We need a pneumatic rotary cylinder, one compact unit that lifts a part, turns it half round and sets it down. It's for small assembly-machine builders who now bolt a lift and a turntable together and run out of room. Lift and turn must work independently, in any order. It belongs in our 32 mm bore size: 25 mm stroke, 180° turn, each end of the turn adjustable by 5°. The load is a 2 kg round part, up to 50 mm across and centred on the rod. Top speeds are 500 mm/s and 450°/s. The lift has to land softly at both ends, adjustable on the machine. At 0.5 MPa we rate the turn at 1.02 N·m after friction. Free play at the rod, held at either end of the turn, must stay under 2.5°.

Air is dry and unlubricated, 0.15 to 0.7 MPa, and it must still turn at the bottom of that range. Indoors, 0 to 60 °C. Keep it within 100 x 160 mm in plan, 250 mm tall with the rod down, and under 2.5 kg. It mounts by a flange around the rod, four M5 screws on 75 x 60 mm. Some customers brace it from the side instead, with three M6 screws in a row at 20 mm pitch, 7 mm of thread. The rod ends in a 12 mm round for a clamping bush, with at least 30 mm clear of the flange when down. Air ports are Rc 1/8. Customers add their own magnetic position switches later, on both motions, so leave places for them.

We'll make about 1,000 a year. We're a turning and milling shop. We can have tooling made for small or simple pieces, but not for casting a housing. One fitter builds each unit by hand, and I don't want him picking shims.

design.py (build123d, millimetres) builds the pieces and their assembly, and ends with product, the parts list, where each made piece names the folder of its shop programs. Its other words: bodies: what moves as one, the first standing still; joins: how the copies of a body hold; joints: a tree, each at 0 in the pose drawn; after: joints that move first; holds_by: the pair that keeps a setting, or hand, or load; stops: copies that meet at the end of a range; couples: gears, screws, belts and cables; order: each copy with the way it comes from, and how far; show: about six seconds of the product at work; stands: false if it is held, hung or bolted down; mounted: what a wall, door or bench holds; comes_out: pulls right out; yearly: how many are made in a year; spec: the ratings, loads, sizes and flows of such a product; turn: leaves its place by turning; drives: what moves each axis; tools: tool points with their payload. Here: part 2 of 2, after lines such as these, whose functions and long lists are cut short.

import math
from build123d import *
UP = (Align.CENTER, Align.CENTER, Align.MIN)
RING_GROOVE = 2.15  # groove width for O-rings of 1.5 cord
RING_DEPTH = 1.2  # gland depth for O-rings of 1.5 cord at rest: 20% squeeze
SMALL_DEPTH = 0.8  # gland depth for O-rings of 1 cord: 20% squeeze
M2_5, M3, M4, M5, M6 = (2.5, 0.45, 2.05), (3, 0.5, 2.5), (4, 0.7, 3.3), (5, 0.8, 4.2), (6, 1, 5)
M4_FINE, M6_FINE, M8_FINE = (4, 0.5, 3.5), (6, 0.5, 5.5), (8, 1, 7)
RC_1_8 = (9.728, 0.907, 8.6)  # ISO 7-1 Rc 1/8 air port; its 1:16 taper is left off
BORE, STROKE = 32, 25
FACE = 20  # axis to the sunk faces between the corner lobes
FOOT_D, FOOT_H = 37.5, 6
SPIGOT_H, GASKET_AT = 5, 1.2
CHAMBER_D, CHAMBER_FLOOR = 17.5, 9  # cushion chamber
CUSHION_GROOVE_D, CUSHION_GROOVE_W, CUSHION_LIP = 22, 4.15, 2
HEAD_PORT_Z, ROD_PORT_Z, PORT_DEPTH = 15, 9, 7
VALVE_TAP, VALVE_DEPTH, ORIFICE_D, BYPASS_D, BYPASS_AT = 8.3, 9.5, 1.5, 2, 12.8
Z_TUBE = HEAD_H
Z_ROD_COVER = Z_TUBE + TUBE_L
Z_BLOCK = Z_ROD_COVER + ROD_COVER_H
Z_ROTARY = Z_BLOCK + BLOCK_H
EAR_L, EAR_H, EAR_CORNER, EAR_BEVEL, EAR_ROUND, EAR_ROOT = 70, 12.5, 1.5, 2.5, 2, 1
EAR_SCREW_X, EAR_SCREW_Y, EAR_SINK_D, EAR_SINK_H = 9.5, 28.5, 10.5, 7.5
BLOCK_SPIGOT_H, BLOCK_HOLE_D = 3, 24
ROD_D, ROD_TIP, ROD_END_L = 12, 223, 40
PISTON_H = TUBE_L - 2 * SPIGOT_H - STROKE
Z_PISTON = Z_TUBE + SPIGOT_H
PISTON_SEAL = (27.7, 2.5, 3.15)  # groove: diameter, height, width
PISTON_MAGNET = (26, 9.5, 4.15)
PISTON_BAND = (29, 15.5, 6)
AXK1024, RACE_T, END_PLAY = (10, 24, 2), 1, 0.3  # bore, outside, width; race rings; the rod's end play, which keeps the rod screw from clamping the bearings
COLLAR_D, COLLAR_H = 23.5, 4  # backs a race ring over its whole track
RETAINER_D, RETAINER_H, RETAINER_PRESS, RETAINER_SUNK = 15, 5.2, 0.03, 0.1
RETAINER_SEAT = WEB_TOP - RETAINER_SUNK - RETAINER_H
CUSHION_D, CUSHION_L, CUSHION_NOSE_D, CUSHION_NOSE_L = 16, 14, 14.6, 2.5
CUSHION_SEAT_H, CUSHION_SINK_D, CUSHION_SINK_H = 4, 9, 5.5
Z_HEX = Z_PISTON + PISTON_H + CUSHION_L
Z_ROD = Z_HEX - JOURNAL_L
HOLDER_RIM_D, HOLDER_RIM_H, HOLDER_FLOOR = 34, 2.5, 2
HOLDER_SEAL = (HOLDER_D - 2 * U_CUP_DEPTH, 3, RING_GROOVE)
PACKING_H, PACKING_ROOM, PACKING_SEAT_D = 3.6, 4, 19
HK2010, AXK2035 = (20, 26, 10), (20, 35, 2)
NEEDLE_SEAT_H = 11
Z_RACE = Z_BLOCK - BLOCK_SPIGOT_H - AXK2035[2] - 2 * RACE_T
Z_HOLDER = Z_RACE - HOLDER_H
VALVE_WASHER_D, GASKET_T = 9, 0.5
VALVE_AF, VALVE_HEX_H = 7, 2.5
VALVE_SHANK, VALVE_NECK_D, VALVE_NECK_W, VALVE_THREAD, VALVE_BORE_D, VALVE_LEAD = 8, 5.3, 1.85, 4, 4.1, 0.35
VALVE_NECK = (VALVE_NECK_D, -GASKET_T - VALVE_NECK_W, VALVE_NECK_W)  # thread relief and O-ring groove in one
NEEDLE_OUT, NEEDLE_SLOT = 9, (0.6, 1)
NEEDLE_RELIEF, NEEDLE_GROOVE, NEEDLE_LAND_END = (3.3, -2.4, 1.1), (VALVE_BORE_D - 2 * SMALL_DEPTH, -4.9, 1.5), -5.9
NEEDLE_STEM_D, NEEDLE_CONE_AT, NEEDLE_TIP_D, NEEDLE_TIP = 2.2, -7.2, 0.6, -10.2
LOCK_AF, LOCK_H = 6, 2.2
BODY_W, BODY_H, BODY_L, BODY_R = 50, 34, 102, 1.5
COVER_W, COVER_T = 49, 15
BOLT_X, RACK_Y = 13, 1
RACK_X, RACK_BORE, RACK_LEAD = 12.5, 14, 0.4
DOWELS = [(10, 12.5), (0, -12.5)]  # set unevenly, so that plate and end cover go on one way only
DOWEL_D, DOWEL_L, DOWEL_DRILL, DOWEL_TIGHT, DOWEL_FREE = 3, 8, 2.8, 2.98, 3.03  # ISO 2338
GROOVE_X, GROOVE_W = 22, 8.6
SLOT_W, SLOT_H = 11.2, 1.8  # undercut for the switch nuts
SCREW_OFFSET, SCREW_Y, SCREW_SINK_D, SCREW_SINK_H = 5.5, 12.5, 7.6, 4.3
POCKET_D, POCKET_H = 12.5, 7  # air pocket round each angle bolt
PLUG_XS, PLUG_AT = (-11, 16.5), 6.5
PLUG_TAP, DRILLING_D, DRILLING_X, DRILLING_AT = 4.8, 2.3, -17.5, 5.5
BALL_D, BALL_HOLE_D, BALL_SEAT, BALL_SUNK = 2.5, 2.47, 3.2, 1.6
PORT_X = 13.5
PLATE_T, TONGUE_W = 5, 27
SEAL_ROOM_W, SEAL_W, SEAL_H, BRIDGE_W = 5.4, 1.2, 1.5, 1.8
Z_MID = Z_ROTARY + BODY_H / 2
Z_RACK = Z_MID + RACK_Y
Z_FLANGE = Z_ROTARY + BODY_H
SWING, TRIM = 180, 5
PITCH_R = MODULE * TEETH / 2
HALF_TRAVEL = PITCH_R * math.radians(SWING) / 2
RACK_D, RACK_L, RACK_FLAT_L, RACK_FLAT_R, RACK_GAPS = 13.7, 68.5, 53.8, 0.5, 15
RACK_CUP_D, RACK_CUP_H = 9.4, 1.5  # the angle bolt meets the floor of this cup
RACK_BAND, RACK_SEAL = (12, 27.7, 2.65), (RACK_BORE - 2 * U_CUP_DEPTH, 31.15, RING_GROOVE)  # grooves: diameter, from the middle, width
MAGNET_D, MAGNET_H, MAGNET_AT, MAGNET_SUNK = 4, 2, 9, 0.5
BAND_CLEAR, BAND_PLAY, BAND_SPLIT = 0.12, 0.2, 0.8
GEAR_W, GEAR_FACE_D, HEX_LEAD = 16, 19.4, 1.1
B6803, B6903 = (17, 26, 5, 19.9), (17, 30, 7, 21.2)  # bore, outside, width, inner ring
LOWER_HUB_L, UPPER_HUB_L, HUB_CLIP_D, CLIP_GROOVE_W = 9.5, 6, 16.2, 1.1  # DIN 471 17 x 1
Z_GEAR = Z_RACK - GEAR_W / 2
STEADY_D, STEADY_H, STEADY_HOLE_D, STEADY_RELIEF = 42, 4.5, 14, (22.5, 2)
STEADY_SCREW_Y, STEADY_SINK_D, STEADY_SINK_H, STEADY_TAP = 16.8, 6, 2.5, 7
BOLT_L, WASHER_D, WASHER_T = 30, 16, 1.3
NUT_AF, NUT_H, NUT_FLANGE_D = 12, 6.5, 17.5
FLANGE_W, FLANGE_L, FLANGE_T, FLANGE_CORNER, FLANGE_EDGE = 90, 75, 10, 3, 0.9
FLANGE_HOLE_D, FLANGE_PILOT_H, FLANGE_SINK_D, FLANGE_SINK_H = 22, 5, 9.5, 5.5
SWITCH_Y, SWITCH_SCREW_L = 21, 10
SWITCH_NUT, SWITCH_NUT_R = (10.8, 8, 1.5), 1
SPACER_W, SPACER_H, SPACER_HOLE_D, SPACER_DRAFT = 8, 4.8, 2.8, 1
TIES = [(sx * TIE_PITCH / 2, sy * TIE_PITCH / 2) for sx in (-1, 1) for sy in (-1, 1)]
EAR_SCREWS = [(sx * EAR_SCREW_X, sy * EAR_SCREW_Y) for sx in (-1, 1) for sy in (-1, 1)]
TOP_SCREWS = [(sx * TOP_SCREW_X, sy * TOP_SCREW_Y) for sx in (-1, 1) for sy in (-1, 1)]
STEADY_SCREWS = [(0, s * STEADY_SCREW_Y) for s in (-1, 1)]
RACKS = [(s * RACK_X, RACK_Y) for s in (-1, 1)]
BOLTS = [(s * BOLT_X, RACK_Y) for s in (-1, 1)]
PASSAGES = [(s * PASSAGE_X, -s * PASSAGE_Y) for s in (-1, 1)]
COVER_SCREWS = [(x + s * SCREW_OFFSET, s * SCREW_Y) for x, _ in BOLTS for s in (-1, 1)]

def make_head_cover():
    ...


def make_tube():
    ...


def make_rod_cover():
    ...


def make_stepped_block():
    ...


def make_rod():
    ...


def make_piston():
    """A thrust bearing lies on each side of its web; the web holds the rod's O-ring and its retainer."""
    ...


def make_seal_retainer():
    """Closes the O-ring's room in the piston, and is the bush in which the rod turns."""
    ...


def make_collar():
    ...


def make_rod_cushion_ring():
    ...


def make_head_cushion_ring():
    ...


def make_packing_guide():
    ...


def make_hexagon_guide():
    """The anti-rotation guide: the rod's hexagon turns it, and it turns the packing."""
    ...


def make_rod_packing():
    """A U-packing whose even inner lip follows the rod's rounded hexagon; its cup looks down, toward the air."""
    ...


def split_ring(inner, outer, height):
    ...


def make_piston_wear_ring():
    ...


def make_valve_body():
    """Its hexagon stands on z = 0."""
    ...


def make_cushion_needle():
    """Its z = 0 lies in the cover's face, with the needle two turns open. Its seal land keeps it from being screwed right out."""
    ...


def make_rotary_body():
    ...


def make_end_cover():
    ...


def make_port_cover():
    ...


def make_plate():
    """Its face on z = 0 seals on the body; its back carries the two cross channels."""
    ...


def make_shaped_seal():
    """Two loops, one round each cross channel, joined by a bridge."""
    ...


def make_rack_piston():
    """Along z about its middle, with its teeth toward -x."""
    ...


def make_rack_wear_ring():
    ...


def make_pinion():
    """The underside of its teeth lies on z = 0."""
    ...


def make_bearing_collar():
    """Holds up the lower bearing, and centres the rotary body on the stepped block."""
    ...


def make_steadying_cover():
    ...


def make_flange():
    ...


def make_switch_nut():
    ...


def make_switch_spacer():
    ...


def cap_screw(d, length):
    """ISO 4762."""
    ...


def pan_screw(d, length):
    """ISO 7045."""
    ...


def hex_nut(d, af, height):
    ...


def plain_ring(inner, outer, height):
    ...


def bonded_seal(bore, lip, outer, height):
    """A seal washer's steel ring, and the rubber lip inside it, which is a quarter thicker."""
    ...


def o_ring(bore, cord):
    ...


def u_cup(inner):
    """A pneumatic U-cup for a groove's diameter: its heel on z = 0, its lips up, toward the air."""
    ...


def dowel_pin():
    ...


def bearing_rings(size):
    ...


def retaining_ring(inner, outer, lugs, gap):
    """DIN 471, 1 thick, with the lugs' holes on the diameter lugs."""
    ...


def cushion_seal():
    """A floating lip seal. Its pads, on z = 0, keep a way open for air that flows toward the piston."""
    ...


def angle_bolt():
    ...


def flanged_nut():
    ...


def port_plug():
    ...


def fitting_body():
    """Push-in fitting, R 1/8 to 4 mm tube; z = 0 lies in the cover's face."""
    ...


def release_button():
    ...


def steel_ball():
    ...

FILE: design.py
def disc_magnet():
    with BuildPart() as part:
        Cylinder(MAGNET_D / 2, MAGNET_H, align=UP)
        chamfer(part.edges().filter_by(GeomType.CIRCLE), 0.2)
    return part.part


# ---------------------------------------------------------------- assembly

if __name__ == "__main__":
    level = lambda z: Location((0, 0, z))
    flipped = Rot(180, 0, 0)
    front, back = Rot(90, 0, 0), Rot(-90, 0, 0)
    rotary = level(Z_MID) * front
    front_face, back_face = rotary * level(BODY_L / 2), rotary * level(-BODY_L / 2)
    valve_places = [Location((0, -FACE, z)) * front for z in (HEAD_PORT_Z, Z_ROD_COVER + ROD_PORT_Z)]
    port_places = [Location((0, FACE, z)) * back * Rot(0, 0, turn) for z, turn in ((HEAD_PORT_Z, 10), (Z_ROD_COVER + ROD_PORT_Z, 30))]
    rack_places = [Rot(0, 0, turn) * Location((RACK_X, -HALF_TRAVEL, Z_RACK)) * back for turn in (0, 180)]
    rack_ends = [place * Rot(flip, 0, 0) for place in rack_places for flip in (0, 180)]
    bolt_places = [Location((s * BOLT_X, 0, Z_RACK)) * front for s in (1, -1)]
    bolt_end, cover_face = HALF_TRAVEL + RACK_L / 2 - RACK_CUP_H + BOLT_L, BODY_L / 2 + COVER_T
    plug_places = [Location((x, -BODY_L / 2 - PLUG_AT, Z_ROTARY)) * flipped for x in PLUG_XS]
    switch_places = [Location((-GROOVE_X, s * SWITCH_Y, Z_RACK)) * Rot(0, -90, 0) for s in (-1, 1)]
    swivel_places = [level(Z_PISTON + PISTON_H) * flipped, level(Z_PISTON - END_PLAY)]
    middle = lambda size: level(size[1] + size[2] / 2)

    rack, rack_band, valve, needle = make_rack_piston(), make_rack_wear_ring(), make_valve_body(), make_cushion_needle()
    switch_nut, spacer = make_switch_nut(), make_switch_spacer()
    collar, dowel = make_collar(), dowel_pin()
    piston_race, piston_cage = plain_ring(AXK1024[0] + 0.1, AXK1024[1], RACE_T), plain_ring(AXK1024[0] + 0.2, AXK1024[1] - 0.2, AXK1024[2])
    lower_inner, lower_outer = bearing_rings(B6903)
    upper_inner, upper_outer = bearing_rings(B6803)
    tie_bolt, ear_screw, cover_screw, flange_screw = cap_screw(6, 130), cap_screw(6, 12), cap_screw(4, 20), cap_screw(5, 10)
    tube_gasket, rack_seal, bore_ring, passage_ring, needle_ring = o_ring(29.5, 1.5), u_cup(RACK_SEAL[0]), o_ring(15.5, 1), o_ring(3.5, 1), o_ring(2.5, 1)
    seal, race, bolt, nut, plug, magnet = cushion_seal(), plain_ring(AXK2035[0] + 0.1, AXK2035[1], RACE_T), angle_bolt(), flanged_nut(), port_plug(), disc_magnet()
    valve_washer, valve_ring = plain_ring(M6_FINE[0] + 0.1, VALVE_WASHER_D, GASKET_T), o_ring(5, 1)
    plug_gasket, plug_lip = bonded_seal(M5[0] - 0.2, 6.4, 7.6, GASKET_T)
    seal_washer, washer_lip = bonded_seal(M8_FINE[0] - 0.4, 11, WASHER_D, WASHER_T)
    lock_nut, small_nut = hex_nut(M4_FINE[0], LOCK_AF, LOCK_H), hex_nut(M2_5[0], 5, 2)
    switch_screw, steady_screw, fitting, button = pan_screw(M2_5[0], SWITCH_SCREW_L), pan_screw(M3[0], 8), fitting_body(), release_button()

    assembly = Compound(children=[
        level(0) * make_head_cover(),  # Head cover-1
        level(Z_TUBE) * make_tube(),  # Tube-1
        level(Z_ROD_COVER) * make_rod_cover(),  # Rod cover-1
        level(Z_BLOCK) * make_stepped_block(),  # Stepped block-1
        *[Location((x, y, FOOT_H)) * flipped * tie_bolt for x, y in TIES],  # Tie bolt
        *[level(z + s * (GASKET_AT + RING_GROOVE / 2)) * tube_gasket for z, s in ((Z_TUBE, 1), (Z_ROD_COVER, -1))],  # Tube gasket
        level(Z_PISTON - CUSHION_LIP) * seal,  # Cushion seal-1
        level(Z_ROD_COVER - SPIGOT_H + CUSHION_LIP) * flipped * seal,  # Cushion seal-2
        *[place * valve_washer for place in valve_places],  # Valve washer
        *[place * level(GASKET_T) * middle(VALVE_NECK) * valve_ring for place in valve_places],  # Valve seal
        *[place * level(GASKET_T) * Rot(0, 0, turn) * valve for place, turn in zip(valve_places, (-5, 0))],  # Valve body
        *[place * Rot(0, 0, turn) * needle for place, turn in zip(valve_places, (60, 25))],  # Cushion needle
        *[place * middle(NEEDLE_GROOVE) * needle_ring for place in valve_places],  # Needle seal
        *[place * level(GASKET_T + VALVE_HEX_H) * Rot(0, 0, 30) * lock_nut for place in valve_places],  # Lock nut
        *[place * fitting for place in port_places],  # Fitting
        *[place * button for place in port_places],  # Release button
        level(Z_ROD) * make_rod(),  # Rod-1
        level(Z_HEX - CUSHION_L) * make_rod_cushion_ring(),  # Rod cushion ring-1
        *[place * collar for place in swivel_places],  # Collar
        level(Z_PISTON - END_PLAY) * flipped * make_head_cushion_ring(),  # Head cushion ring-1
        level(Z_PISTON - END_PLAY - CUSHION_L + CUSHION_SINK_H) * flipped * cap_screw(5, 16),  # Rod screw-1
        level(Z_PISTON) * make_piston(),  # Piston-1
        level(Z_PISTON) * middle(PISTON_SEAL) * o_ring(27.5, 2.5),  # Piston seal-1
        level(Z_PISTON + PISTON_MAGNET[1]) * split_ring(PISTON_MAGNET[0], 31, 4),  # Piston magnet-1
        level(Z_PISTON + PISTON_BAND[1]) * make_piston_wear_ring(),  # Piston wear ring-1
        *[place * level(COLLAR_H + k * (RACE_T + AXK1024[2])) * piston_race for place in swivel_places for k in range(2)],  # Piston race ring
        *[place * level(COLLAR_H + RACE_T) * piston_cage for place in swivel_places],  # Piston thrust bearing
        level(Z_PISTON + RETAINER_SEAT) * make_seal_retainer(),  # Seal retainer-1
        level(Z_PISTON + RETAINER_SEAT - RING_GROOVE / 2) * o_ring(10, 1.5),  # Retainer inner seal-1
        level(Z_HOLDER) * make_packing_guide(),  # Packing guide-1
        level(Z_HOLDER + HOLDER_SEAL[1] + HOLDER_SEAL[2]) * flipped * u_cup(HOLDER_SEAL[0]),  # Guide seal-1
        level(Z_HOLDER + HOLDER_FLOOR + PACKING_ROOM - PACKING_H) * make_rod_packing(),  # Rod packing-1
        level(Z_HOLDER + HOLDER_FLOOR + PACKING_ROOM) * make_hexagon_guide(),  # Hexagon guide-1
        *[level(Z_RACE + k * (RACE_T + AXK2035[2])) * race for k in range(2)],  # Race ring
        level(Z_RACE + RACE_T) * plain_ring(AXK2035[0] + 0.2, AXK2035[1] - 0.2, AXK2035[2]),  # Thrust bearing-1
        level(Z_BLOCK - BLOCK_SPIGOT_H + NEEDLE_SEAT_H - HK2010[2]) * plain_ring(HK2010[0] + 0.04, *HK2010[1:]),  # Needle bearing-1
        *[Location((x, y, Z_ROTARY - EAR_H + EAR_SINK_H)) * flipped * ear_screw for x, y in EAR_SCREWS],  # Block screw
        rotary * make_rotary_body(),  # Rotary body-1
        *[face * Location((x, y, -DOWEL_L / 2)) * dowel for face in (front_face, back_face) for x, y in DOWELS],  # Dowel
        front_face * make_end_cover(),  # End cover-1
        back_face * make_port_cover(),  # Port cover-1
        back_face * make_plate(),  # Plate-1
        back_face * level(-PLATE_T - (SEAL_H - RING_DEPTH) / 2) * make_shaped_seal(),  # Shaped seal-1
        *[rotary * Location((x, y, s * (BODY_L + SMALL_DEPTH) / 2)) * bore_ring for s in (1, -1) for x, y in RACKS],  # Bore seal
        *[rotary * Location((x, y, s * (BODY_L + SMALL_DEPTH) / 2)) * passage_ring for s in (1, -1) for x, y in PASSAGES],  # Passage seal
        *[rotary * Location((x, y, s * (cover_face - SCREW_SINK_H))) * Rot(90 - 90 * s, 0, 0) * cover_screw for s in (1, -1) for x, y in COVER_SCREWS],  # Cover screw
        front_face * Location((DRILLING_X, BODY_H / 2 - BALL_SUNK, DRILLING_AT)) * steel_ball(),  # Ball-1
        *[place * plug_gasket for place in plug_places],  # Plug gasket
        *[place * plug_lip for place in plug_places],  # Plug gasket lip
        *[place * level(GASKET_T) * Rot(0, 0, turn) * plug for place, turn in zip(plug_places, (35, -55))],  # Plug
        *[place * level(bolt_end) * Rot(0, 0, turn) * bolt for place, turn in zip(bolt_places, (30, 5))],  # Angle bolt
        *[place * level(cover_face) * seal_washer for place in bolt_places],  # Seal washer
        *[place * level(cover_face) * washer_lip for place in bolt_places],  # Seal washer lip
        *[place * level(cover_face + WASHER_T) * Rot(0, 0, turn) * nut for place, turn in zip(bolt_places, (-6, 0))],  # Flanged nut
        *[place * rack for place in rack_places],  # Rack piston
        *[place * level(RACK_SEAL[1]) * rack_seal for place in rack_ends],  # Rack piston seal
        *[place * level(RACK_BAND[1] + BAND_PLAY / 2) * Rot(0, 0, 90) * rack_band for place in rack_ends],  # Rack wear ring
        *[place * Location((RACK_D / 2 - MAGNET_SUNK - MAGNET_H, 0, s * MAGNET_AT)) * Rot(0, 90, 0) * magnet for place in rack_places for s in (-1, 1)],  # Rack magnet
        level(Z_GEAR) * make_pinion(),  # Pinion-1
        level(Z_GEAR - B6903[2]) * lower_inner,  # Lower bearing inner-1
        level(Z_GEAR - B6903[2]) * lower_outer,  # Lower bearing outer-1
        level(Z_GEAR + GEAR_W) * upper_inner,  # Upper bearing inner-1
        level(Z_GEAR + GEAR_W) * upper_outer,  # Upper bearing outer-1
        level(Z_GEAR - B6903[2] - 1) * retaining_ring(HUB_CLIP_D, 20.4, 19.4, 1.5),  # Pinion clip-1
        level(Z_ROTARY) * make_bearing_collar(),  # Bearing collar-1
        level(Z_FLANGE) * make_steadying_cover(),  # Steadying cover-1
        *[Location((x, y, Z_FLANGE + STEADY_H - STEADY_SINK_H)) * steady_screw for x, y in STEADY_SCREWS],  # Steadying screw
        level(Z_FLANGE) * make_flange(),  # Flange-1
        *[Location((x, y, Z_FLANGE + FLANGE_T - FLANGE_SINK_H)) * flange_screw for x, y in TOP_SCREWS],  # Flange screw
        *[place * level(SLOT_H - SWITCH_NUT[2]) * switch_nut for place in switch_places],  # Switch nut
        *[place * level(SLOT_H) * spacer for place in switch_places],  # Switch spacer
        *[place * level(SLOT_H + SPACER_H) * small_nut for place in switch_places],  # Small nut
        *[place * level(SWITCH_SCREW_L) * switch_screw for place in switch_places],  # Switch screw
    ])


def copies(name, *numbers):
    return [f"{name}-{n}" for n in numbers]


def made(folder, material, finish, **more):
    return {"folder": folder, "material": material, "finish": finish, **more}


def unit(name, material, finish, grams, *threads, **more):
    return {"bought": name, "material": material, "finish": finish, "grams": grams, **({"threads": list(threads)} if threads else {}), **more}


def thread(size, male, start, end, x=0, y=0):
    return {"male": male, "d": size[0], "pitch": size[1], "from": [x, y, start], "to": [x, y, end]}


def cover_threads(z):
    return [{"male": False, "d": size[0], "pitch": size[1], "from": [0, s * (FACE - start), z], "to": [0, s * (FACE - end), z]}
            for size, s, start, end in ((RC_1_8, 1, 0, PORT_DEPTH), (M6_FINE, -1, VALVE_NECK_W, VALVE_TAP))]


def nitrile(size):
    return {"bought": f"ORING {size}", "material": "rubber NBR"}


def put(names, way, travel):
    return {"put": [names] if isinstance(names, str) else names, "from": way, "travel": travel}


def sprung(*names):
    return [{"put": [name], "in_place": "opened"} for name in names]


def screw(size):
    return {"bought": size, "finish": "stainless steel"}


ABOVE, BELOW, FRONT, BACK, LEFT, RIGHT = [0, 0, 1], [0, 0, -1], [0, -1, 0], [0, 1, 0], [-1, 0, 0], [1, 0, 0]
EXTRUDED, BAR, STEEL = "aluminium 6063-T6", "aluminium 6061-T6", "free-cutting steel 11SMnPb30"
CLEAR_ANODISED, GREY_ANODISED, BLACK_ANODISED = "aluminium", "#9c9b96 anodised", "#16181a anodised"
RACK_RATIO = math.radians(PITCH_R)
BOLT_TRIM, NUT_SLACK = 360 * TRIM * RACK_RATIO / M8_FINE[1], 900
NUT_OFF = 13 * 360  # a lock nut is then off its thread
NEEDLE_SHUT = 360 / M4_FINE[1] * (NEEDLE_TIP + VALVE_DEPTH + (ORIFICE_D - NEEDLE_TIP_D) / (NEEDLE_STEM_D - NEEDLE_TIP_D) * (NEEDLE_CONE_AT - NEEDLE_TIP))
NEEDLE_OPEN = 360 / M4_FINE[1] * (GASKET_T + VALVE_HEX_H - VALVE_THREAD - NEEDLE_RELIEF[1])
SIDES = (("right", 1, 1), ("left", -1, 2))
ENDS = (("head", HEAD_PORT_Z, 1), ("rod", Z_ROD_COVER + ROD_PORT_Z, 2))
BOLTS_OUT = {f"{side} angle bolt": BOLT_TRIM for side, _, _ in SIDES}

# Air: 0.15 to 0.7 MPa from one outside 5/2 valve for each axis, after a dump valve that is the stop circuit.
# The cylinder's fittings feed its two sides. Each rotary port feeds the chamber behind it and, through a channel of the plate
# and a long passage of the body, the other rack's far chamber. No switch is fitted, so there is no cable and no board.
# The air is dry: seals, bores, teeth, hexagon and bearings are greased for life at assembly, with lithium soap grease NLGI 2.
product = {
    "name": "Pneumatic rotary cylinder, 32 mm bore, 25 mm stroke, 180 degrees",
    "yearly": 1000,
    "pieces": {
        "Head cover": made("head_cover", EXTRUDED, BLACK_ANODISED, threads=cover_threads(HEAD_PORT_Z)),
        "Tube": made("tube", EXTRUDED, CLEAR_ANODISED),
        "Rod cover": made("rod_cover", EXTRUDED, GREY_ANODISED, threads=cover_threads(ROD_PORT_Z)),
        "Stepped block": made("stepped_block", BAR, GREY_ANODISED),
        "Valve body": made("valve_body", STEEL, "nickel", threads=[thread(M6_FINE, True, VALVE_NECK[1], -VALVE_SHANK), thread(M4_FINE, False, VALVE_HEX_H, VALVE_HEX_H - VALVE_THREAD)]),
        "Cushion needle": made("cushion_needle", "stainless steel 303", "stainless steel", threads=[thread(M4_FINE, True, NEEDLE_RELIEF[1] + NEEDLE_RELIEF[2], NEEDLE_OUT)]),
        "Rod": made("rod", "stainless steel 420", "#85837a steel"),
        "Rod cushion ring": made("rod_cushion_ring", STEEL, "nickel"),
        "Head cushion ring": made("head_cushion_ring", STEEL, "nickel"),
        "Collar": made("collar", BAR, CLEAR_ANODISED),
        "Piston": made("piston", BAR, "aluminium"),
        "Piston wear ring": made("piston_wear_ring", "acetal (POM)", "white plastic", flexible=True),
        "Seal retainer": made("seal_retainer", "phosphor bronze", "bronze"),
        "Packing guide": made("packing_guide", BAR, CLEAR_ANODISED),
        "Rod packing": made("rod_packing", "rubber NBR", "black rubber"),
        "Hexagon guide": made("hexagon_guide", "sintered steel", "steel"),
        "Rotary body": made("rotary_body", EXTRUDED, CLEAR_ANODISED),
        "End cover": made("end_cover", BAR, BLACK_ANODISED, threads=[thread(M8_FINE, False, POCKET_H, COVER_T, *place) for place in BOLTS]),
        "Port cover": made("port_cover", BAR, BLACK_ANODISED),
        "Plate": made("plate", BAR, "aluminium"),
        "Shaped seal": made("shaped_seal", "rubber NBR", "black rubber"),
        "Rack piston": made("rack_piston", "stainless steel 420", "stainless steel"),
        "Rack wear ring": made("rack_wear_ring", "acetal (POM)", "white plastic", flexible=True),
        "Pinion": made("pinion", "alloy steel 42CrMo4", "steel"),
        "Bearing collar": made("bearing_collar", BAR, CLEAR_ANODISED),
        "Steadying cover": made("steadying_cover", BAR, CLEAR_ANODISED),
        "Flange": made("flange", "mild steel S235", "nickel"),
        "Switch nut": made("switch_nut", "steel DC01", "zinc steel"),
        "Switch spacer": made("switch_spacer", "acetal (POM)", "black plastic"),
        "Tie bolt": screw("ISO4762 M6x130"),
        "Block screw": screw("ISO4762 M6x12"),
        "Cover screw": screw("ISO4762 M4x20"),
        "Flange screw": screw("ISO4762 M5x10"),
        "Dowel": {"bought": "ISO2338 3x8"},
        "Rod screw": {"bought": "ISO4762 M5x16"},
        "Steadying screw": {"bought": "ISO7045 M3x8"},
        "Switch screw": {"bought": "ISO7045 M2.5x10"},
        "Small nut": screw("ISO4032 M2.5"),
        "Lock nut": unit("compact hexagon nut M4 x 0.5", "stainless steel 304", "stainless steel", 0.3, thread(M4_FINE, False, 0, LOCK_H)),
        "Angle bolt": unit("socket set screw M8 x 1 x 30, flat point", "stainless steel 304", "stainless steel", 11, thread(M8_FINE, True, 0, -BOLT_L)),
        "Flanged nut": unit("hexagon nut with flange M8 x 1", "steel", "nickel", 5, thread(M8_FINE, False, 0, NUT_H)),
        "Seal washer": unit("thread seal washer M8, 16 x 1.3", "steel", "zinc steel", 1.1),
        "Seal washer lip": unit("thread seal washer M8, 16 x 1.3", "rubber NBR", "black rubber", 0.1),
        "Valve washer": unit("shim ring 6 x 9 x 0.5", "spring steel", "blackened steel", 0.14),
        "Plug gasket": unit("port gasket M5, 7.6 x 0.5", "steel", "blackened steel", 0.05),
        "Plug gasket lip": unit("port gasket M5, 7.6 x 0.5", "rubber NBR", "black rubber", 0.01),
        "Plug": unit("port plug M5, slotted hexagon head", "brass", "nickel", 1.5, thread(M5, True, 0, -4)),
        "Fitting": unit("push-in fitting R 1/8 with thread sealant, for 4 mm tube", "brass", "brass", 9, thread(RC_1_8, True, 3, -5)),
        "Release button": unit("push-in fitting R 1/8 with thread sealant, for 4 mm tube", "acetal (POM)", "#f0561e plastic", 0.4),
        "Tube gasket": nitrile("29.5x1.5"),
        "Valve seal": nitrile("5x1"),
        "Needle seal": nitrile("2.5x1"),
        "Piston seal": nitrile("27.5x2.5"),
        "Retainer inner seal": nitrile("10x1.5"),
        "Guide seal": unit("pneumatic U-cup lip seal 22 x 25 x 2", "rubber NBR", "black rubber", 0.25),
        "Rack piston seal": unit("pneumatic U-cup lip seal 11 x 14 x 2", "rubber NBR", "black rubber", 0.13),
        "Bore seal": nitrile("15.5x1"),
        "Passage seal": nitrile("3.5x1"),
        "Cushion seal": unit("floating cushion seal 16 x 21 x 3.3", "rubber NBR", "black rubber", 0.5),
        "Piston magnet": unit("split flexible magnet ring 26 x 31 x 4", "rubber NBR", "#3a302c rubber", 3.3),  # ferrite bonded in nitrile
        "Rack magnet": {"bought": "MAGNET 4x2"},
        "Ball": {"bought": "BALL 2.5"},
        "Piston thrust bearing": unit("needle thrust bearing AXK1024", "bearing steel 100Cr6", "steel", 3),
        "Piston race ring": unit("thrust washer AS1024", "bearing steel 100Cr6", "steel", 3),
        "Lower bearing inner": {"bought": "BEARING 6903"},
        "Lower bearing outer": {"bought": "BEARING 6903"},
        "Upper bearing inner": {"bought": "BEARING 6803"},
        "Upper bearing outer": {"bought": "BEARING 6803"},
        "Needle bearing": unit("drawn-cup needle bearing HK2010", "bearing steel 100Cr6", "steel", 12),
        "Thrust bearing": unit("needle thrust bearing AXK2035", "bearing steel 100Cr6", "steel", 5),
        "Race ring": unit("thrust washer AS2035", "bearing steel 100Cr6", "steel", 5),
        "Pinion clip": unit("retaining ring DIN 471 17 x 1", "spring steel", "zinc steel", 0.9, flexible=True),
    },
    "bodies": {
        "frame": ["Head cover-1"],  # with the thrust bearing's cage, which turns at half speed
        "pinion": ["Pinion-1", "Lower bearing inner-1", "Upper bearing inner-1", "Pinion clip-1"],
        "packing guide": ["Packing guide-1", "Guide seal-1", "Rod packing-1", "Hexagon guide-1", "Race ring-1"],
        "rod": ["Rod-1", "Rod cushion ring-1", *copies("Collar", 1, 2), "Head cushion ring-1", "Rod screw-1", *copies("Piston race ring", 1, 3)],
        "piston": ["Piston-1", "Piston seal-1", "Piston magnet-1", "Piston wear ring-1", "Seal retainer-1", "Retainer inner seal-1",
                   *copies("Piston race ring", 2, 4), *copies("Piston thrust bearing", 1, 2)],  # the cages turn at half speed
        "right rack": ["Rack piston-1", *copies("Rack piston seal", 1, 2), *copies("Rack wear ring", 1, 2), *copies("Rack magnet", 1, 2)],
        "left rack": ["Rack piston-2", *copies("Rack piston seal", 3, 4), *copies("Rack wear ring", 3, 4), *copies("Rack magnet", 3, 4)],
        "right angle bolt": ["Angle bolt-1"],
        "left angle bolt": ["Angle bolt-2"],
        "right lock nut": ["Flanged nut-1"],
        "left lock nut": ["Flanged nut-2"],
        **{f"{end} needle": [f"Cushion needle-{n}", f"Needle seal-{n}"] for end, _, n in ENDS},
        **{f"{end} needle nut": [f"Lock nut-{n}"] for end, _, n in ENDS},
    },
    "joins": [
        ["Rod cushion ring-1", "Rod-1", "glue"],  # retaining compound, against the hexagon's shoulder
        ["Rod screw-1", "Rod-1", "glue"],  # thread locker; tightened to 4 N m, it draws the head cushion ring onto the rod's end
        ["Seal retainer-1", "Piston-1", "press"],
        ["Hexagon guide-1", "Packing guide-1", "press"],
        ["Needle bearing-1", "Stepped block-1", "press"],
        ["Ball-1", "End cover-1", "press"],
        ["Lower bearing inner-1", "Pinion-1", "press"],
        ["Upper bearing inner-1", "Pinion-1", "press"],
        *[[dowel, "Rotary body-1", "press"] for dowel in copies("Dowel", 1, 2, 3, 4)],
        *[[f"Rack magnet-{n}", f"Rack piston-{(n + 1) // 2}", "glue"] for n in (1, 2, 3, 4)],
    ],
    "joints": [
        {"name": "stroke", "type": "slide", "on": "frame", "moves": "piston", "at": [0, 0, Z_PISTON + PISTON_H / 2], "axis": ABOVE, "range": [0, STROKE]},
        # The angle bolts are set for 180 degrees. A turn of one moves its end by 5.7 degrees; backed off, the two give 190
        {"name": "turn", "type": "hinge", "on": "piston", "moves": "rod", "at": [0, 0, Z_PISTON + RETAINER_SEAT + RETAINER_H / 2], "axis": ABOVE, "range": [-TRIM, SWING + TRIM], "after": BOLTS_OUT},
        {"name": "pinion", "type": "hinge", "on": "frame", "moves": "pinion", "at": [0, 0, Z_RACK], "axis": ABOVE},
        {"name": "packing guide", "type": "hinge", "on": "frame", "moves": "packing guide", "at": [0, 0, Z_BLOCK], "axis": ABOVE},
        *[{"name": f"{side} rack", "type": "slide", "on": "frame", "moves": f"{side} rack", "at": [s * RACK_X, -s * HALF_TRAVEL, Z_RACK], "axis": [0, s, 0],
           "range": [-TRIM * RACK_RATIO, (SWING + TRIM) * RACK_RATIO], "after": BOLTS_OUT} for side, s, _ in SIDES],
        # An angle bolt can be screwed right out; the other rack then lands on the plate, 6 degrees past its end. Only its setting range is listed
        *[{"name": f"{side} angle bolt", "type": "screw", "on": "frame", "moves": f"{side} angle bolt", "at": [s * BOLT_X, -BODY_L / 2 - COVER_T, Z_RACK], "axis": FRONT, "pitch": M8_FINE[1],
           "range": [-BOLT_TRIM, BOLT_TRIM], "after": {"turn": SWING / 2, f"{side} lock nut": NUT_SLACK}, "holds_by": [f"Flanged nut-{n}", f"Angle bolt-{n}"]} for side, s, n in SIDES],
        *[{"name": f"{side} lock nut", "type": "screw", "on": f"{side} angle bolt", "moves": f"{side} lock nut", "at": [s * BOLT_X, -BODY_L / 2 - COVER_T - WASHER_T, Z_RACK], "axis": FRONT,
           "pitch": M8_FINE[1], "range": [0, NUT_OFF], "comes_out": True, "holds_by": [f"Flanged nut-{n}", f"Seal washer-{n}"]} for side, s, n in SIDES],
        # A cushion needle shuts on its orifice, and opens until its seal land meets the valve body's thread
        *[{"name": f"{end} needle", "type": "screw", "on": "frame", "moves": f"{end} needle", "at": [0, -FACE, z], "axis": BACK, "pitch": M4_FINE[1],
           "range": [-NEEDLE_OPEN, NEEDLE_SHUT], "after": {f"{end} needle nut": NUT_SLACK}, "holds_by": [f"Lock nut-{n}", f"Cushion needle-{n}"]} for end, z, n in ENDS],
        *[{"name": f"{end} needle nut", "type": "screw", "on": f"{end} needle", "moves": f"{end} needle nut", "at": [0, -FACE - GASKET_T - VALVE_HEX_H, z], "axis": FRONT,
           "pitch": M4_FINE[1], "range": [0, NUT_OFF], "comes_out": True, "holds_by": [f"Lock nut-{n}", f"Valve body-{n}"]} for end, z, n in ENDS],
    ],
    "couples": [
        {"follows": "pinion", "drive": "turn", "ratio": 1, "between": ["Pinion-1", "Rod-1"]},
        {"follows": "packing guide", "drive": "turn", "ratio": 1, "between": ["Hexagon guide-1", "Rod-1"]},
        {"follows": "right rack", "drive": "pinion", "ratio": RACK_RATIO, "between": ["Rack piston-1", "Pinion-1"]},
        {"follows": "left rack", "drive": "pinion", "ratio": RACK_RATIO, "between": ["Rack piston-2", "Pinion-1"]},
    ],

    "stops": [
        {"joint": "stroke", "at": 0, "between": ["Piston-1", "Head cover-1"]},
        {"joint": "stroke", "at": STROKE, "between": ["Piston-1", "Rod cover-1"]},
        {"joint": "turn", "at": -TRIM, "between": ["Rack piston-1", "Angle bolt-1"]},
        {"joint": "turn", "at": SWING + TRIM, "between": ["Rack piston-2", "Angle bolt-2"]},
        *[{"joint": f"{end} needle", "at": NEEDLE_SHUT, "between": [f"Cushion needle-{n}", f"{end.capitalize()} cover-1"]} for end, _, n in ENDS],
    ],
    # Rated at 0.5 MPa, peak at 0.7 MPa. The turn is after friction, and both racks drive it. The stroke is the theoretical push; it pulls 337 and 472 N
    "drives": [
        {"joint": "turn", "by": ["Rotary body-1", "Rack piston-1"], "rated": 1.02, "peak": 1.43, "speed": 450},
        {"joint": "stroke", "by": ["Tube-1", "Piston-1"], "rated": 402, "peak": 563, "speed": 500},
    ],
    "tools": [{"on": "Rod-1", "at": [0, 0, ROD_TIP], "payload_kg": 2}],  # a load of 0.023 J at most on the rotary stops
    "order": [
        {"group": "piston", "steps": [
            {"put": ["Piston-1"]},
            *sprung("Piston seal-1", "Piston magnet-1", "Piston wear ring-1"),
            put("Retainer inner seal-1", ABOVE, 20),
            put("Seal retainer-1", ABOVE, 20),
            *[put(name, ABOVE, 12) for name in ("Piston race ring-2", "Piston thrust bearing-1", "Piston race ring-1", "Collar-1")],
            {"group": "rod", "steps": [{"put": ["Rod-1"]}, put("Rod cushion ring-1", BELOW, 50)]},
            put("@rod", ABOVE, 40),
            *[put(name, BELOW, 20) for name in ("Piston race ring-4", "Piston thrust bearing-2", "Piston race ring-3", "Collar-2")],
            put("Head cushion ring-1", BELOW, 10),
            put("Rod screw-1", BELOW, 25),
        ]},
        *[{"group": group, "steps": [
            {"put": [cover]},
            *sprung(f"Tube gasket-{n}", f"Cushion seal-{n}"),
            {"group": f"valve {n}", "steps": [
                {"put": [f"Cushion needle-{n}"]},
                *sprung(f"Needle seal-{n}"),
                put(f"Valve body-{n}", FRONT, 18),
                put(f"Valve washer-{n}", BACK, 12),
                *sprung(f"Valve seal-{n}"),
            ]},
            put(f"@valve {n}", FRONT, 13),
            put(f"Lock nut-{n}", FRONT, 10),
        ]} for n, group, cover in ((1, "head cover", "Head cover-1"), (2, "rod cover", "Rod cover-1"))],
        # The packing goes in last, heel first, with its lugs in the guide's slot; it is renewed the same way, and the guide stays in
        {"group": "packing guide", "steps": [{"put": ["Packing guide-1"]}, put("Hexagon guide-1", ABOVE, 10), put("Rod packing-1", BELOW, 10), *sprung("Guide seal-1")]},
        {"group": "block", "steps": [{"put": ["Stepped block-1"]}, put("Needle bearing-1", BELOW, 15)]},
        *[{"group": f"rack {n}", "steps": [
            {"put": [f"Rack piston-{n}"]},
            put(copies("Rack magnet", 2 * n - 1, 2 * n), way, 5),
            *sprung(*copies("Rack wear ring", 2 * n - 1, 2 * n), *copies("Rack piston seal", 2 * n - 1, 2 * n)),
        ]} for n, way in ((1, RIGHT), (2, LEFT))],
        {"group": "pinion", "steps": [{"put": ["Pinion-1"]}, put(["Lower bearing inner-1", "Lower bearing outer-1"], BELOW, 12), *sprung("Pinion clip-1")]},
        {"group": "end cover", "steps": [
            {"put": ["End cover-1"]},
            put("Ball-1", ABOVE, 5),
            *[put([f"Plug gasket-{n}", f"Plug gasket lip-{n}"], BELOW, 5) for n in (1, 2)],
            put(copies("Plug", 1, 2), BELOW, 8),
            put([*copies("Bore seal", 1, 2), *copies("Passage seal", 1, 2)], BACK, 5),
        ]},
        {"group": "plate", "steps": [{"put": ["Plate-1"]}, put("Shaped seal-1", BACK, 5), put([*copies("Bore seal", 3, 4), *copies("Passage seal", 3, 4)], FRONT, 5)]},
        {"group": "port cover", "steps": [{"put": ["Port cover-1"]}, put("@plate", FRONT, 10)]},
        {"group": "rotary unit", "steps": [
            {"put": ["Rotary body-1"]},
            put(copies("Dowel", 1, 2), FRONT, 8),
            put(copies("Dowel", 3, 4), BACK, 8),
            put("@rack 1", FRONT, 75),
            put("@rack 2", BACK, 75),
            # A setting pin through each timing hole holds its rack's place and roll until the pinion is in mesh; the steadying cover then closes the holes
            put("@pinion", BELOW, 40),
            put(["Upper bearing inner-1", "Upper bearing outer-1"], ABOVE, 12),
            put("Steadying cover-1", ABOVE, 8),
            put(copies("Steadying screw", 1, 2), ABOVE, 12),
            put("Switch nut-1", FRONT, 40),
            put("Switch nut-2", BACK, 40),
            put(copies("Switch spacer", 1, 2), LEFT, 5),
            *[step for n in (1, 2) for step in (
                {"group": f"switch screw {n}", "steps": [{"put": [f"Switch screw-{n}"]}, put(f"Small nut-{n}", RIGHT, 10)]},
                put(f"@switch screw {n}", LEFT, 12))],
            put("@end cover", FRONT, 10),
            put(copies("Cover screw", 1, 2, 3, 4), FRONT, 28),
            put("@port cover", BACK, 10),
            put(copies("Cover screw", 5, 6, 7, 8), BACK, 28),
            put(copies("Angle bolt", 1, 2), FRONT, 22),
            *[put([f"Seal washer-{n}", f"Seal washer lip-{n}"], FRONT, 15) for n in (1, 2)],
            put(copies("Flanged nut", 1, 2), FRONT, 15),
        ]},
        {"put": ["@head cover"]},
        put("Tube-1", ABOVE, 10),
        put("@piston", ABOVE, 75),
        put("@rod cover", ABOVE, 145),
        put("@packing guide", ABOVE, 125),
        put("Race ring-1", ABOVE, 110),
        put("Thrust bearing-1", ABOVE, 110),
        put("Race ring-2", ABOVE, 110),
        put("@block", ABOVE, 105),
        put(copies("Tie bolt", 1, 2, 3, 4), BELOW, 140),
        put("Bearing collar-1", ABOVE, 90),
        put("@rotary unit", ABOVE, 90),
        put(copies("Block screw", 1, 2, 3, 4), BELOW, 22),
        put("Flange-1", ABOVE, 52),
        put(copies("Flange screw", 1, 2, 3, 4), ABOVE, 18),
        *[put([f"Fitting-{n}", f"Release button-{n}"], BACK, 10) for n in (1, 2)],
    ],
    "show": [
        {"move": {"stroke": STROKE}, "seconds": 0.8},
        {"move": {"turn": SWING}, "seconds": 1.4},
        {"move": {"stroke": 0}, "seconds": 0.8},
        {"move": {"stroke": STROKE}, "seconds": 0.8},
        {"move": {"turn": 0}, "seconds": 1.4},
        {"move": {"stroke": 0}, "seconds": 0.8},
    ],
    "stands": False,
    "mounted": ["Flange-1"],
    "spec": {
        "size": [FLANGE_W, 144.5, ROD_TIP],
        "grams": 2100,
        "mates": [["Tube-1", "M6"], ["Port cover-1", "Rc1/8"]],
        "loads": [{"in": "Tube-1", "bar": 7}, {"in": "Rotary body-1", "bar": 7}, {"joint": "turn", "newton_metres": 2.16}, {"on": "Rod-1", "newtons": 563, "way": BELOW, "at": [0, 0, ROD_TIP]}],
        "flows": [
            {"of": "air", "bar": 7, "in": [0, FACE + 15, HEAD_PORT_Z], "out": [0, 0, CHAMBER_FLOOR + 2], "bore": 3},
            {"of": "air", "bar": 7, "in": [0, FACE + 15, Z_ROD_COVER + ROD_PORT_Z], "out": [12, 0, Z_ROD_COVER - 15], "bore": 3},
            *[{"of": "air", "bar": 7, "in": [s * PORT_X, BODY_L / 2 + COVER_T - 1, Z_MID], "out": [-s * RACK_X, -BODY_L / 2 - 3, Z_RACK + 5], "bore": 2} for s in (1, -1)],
        ],
    },
}
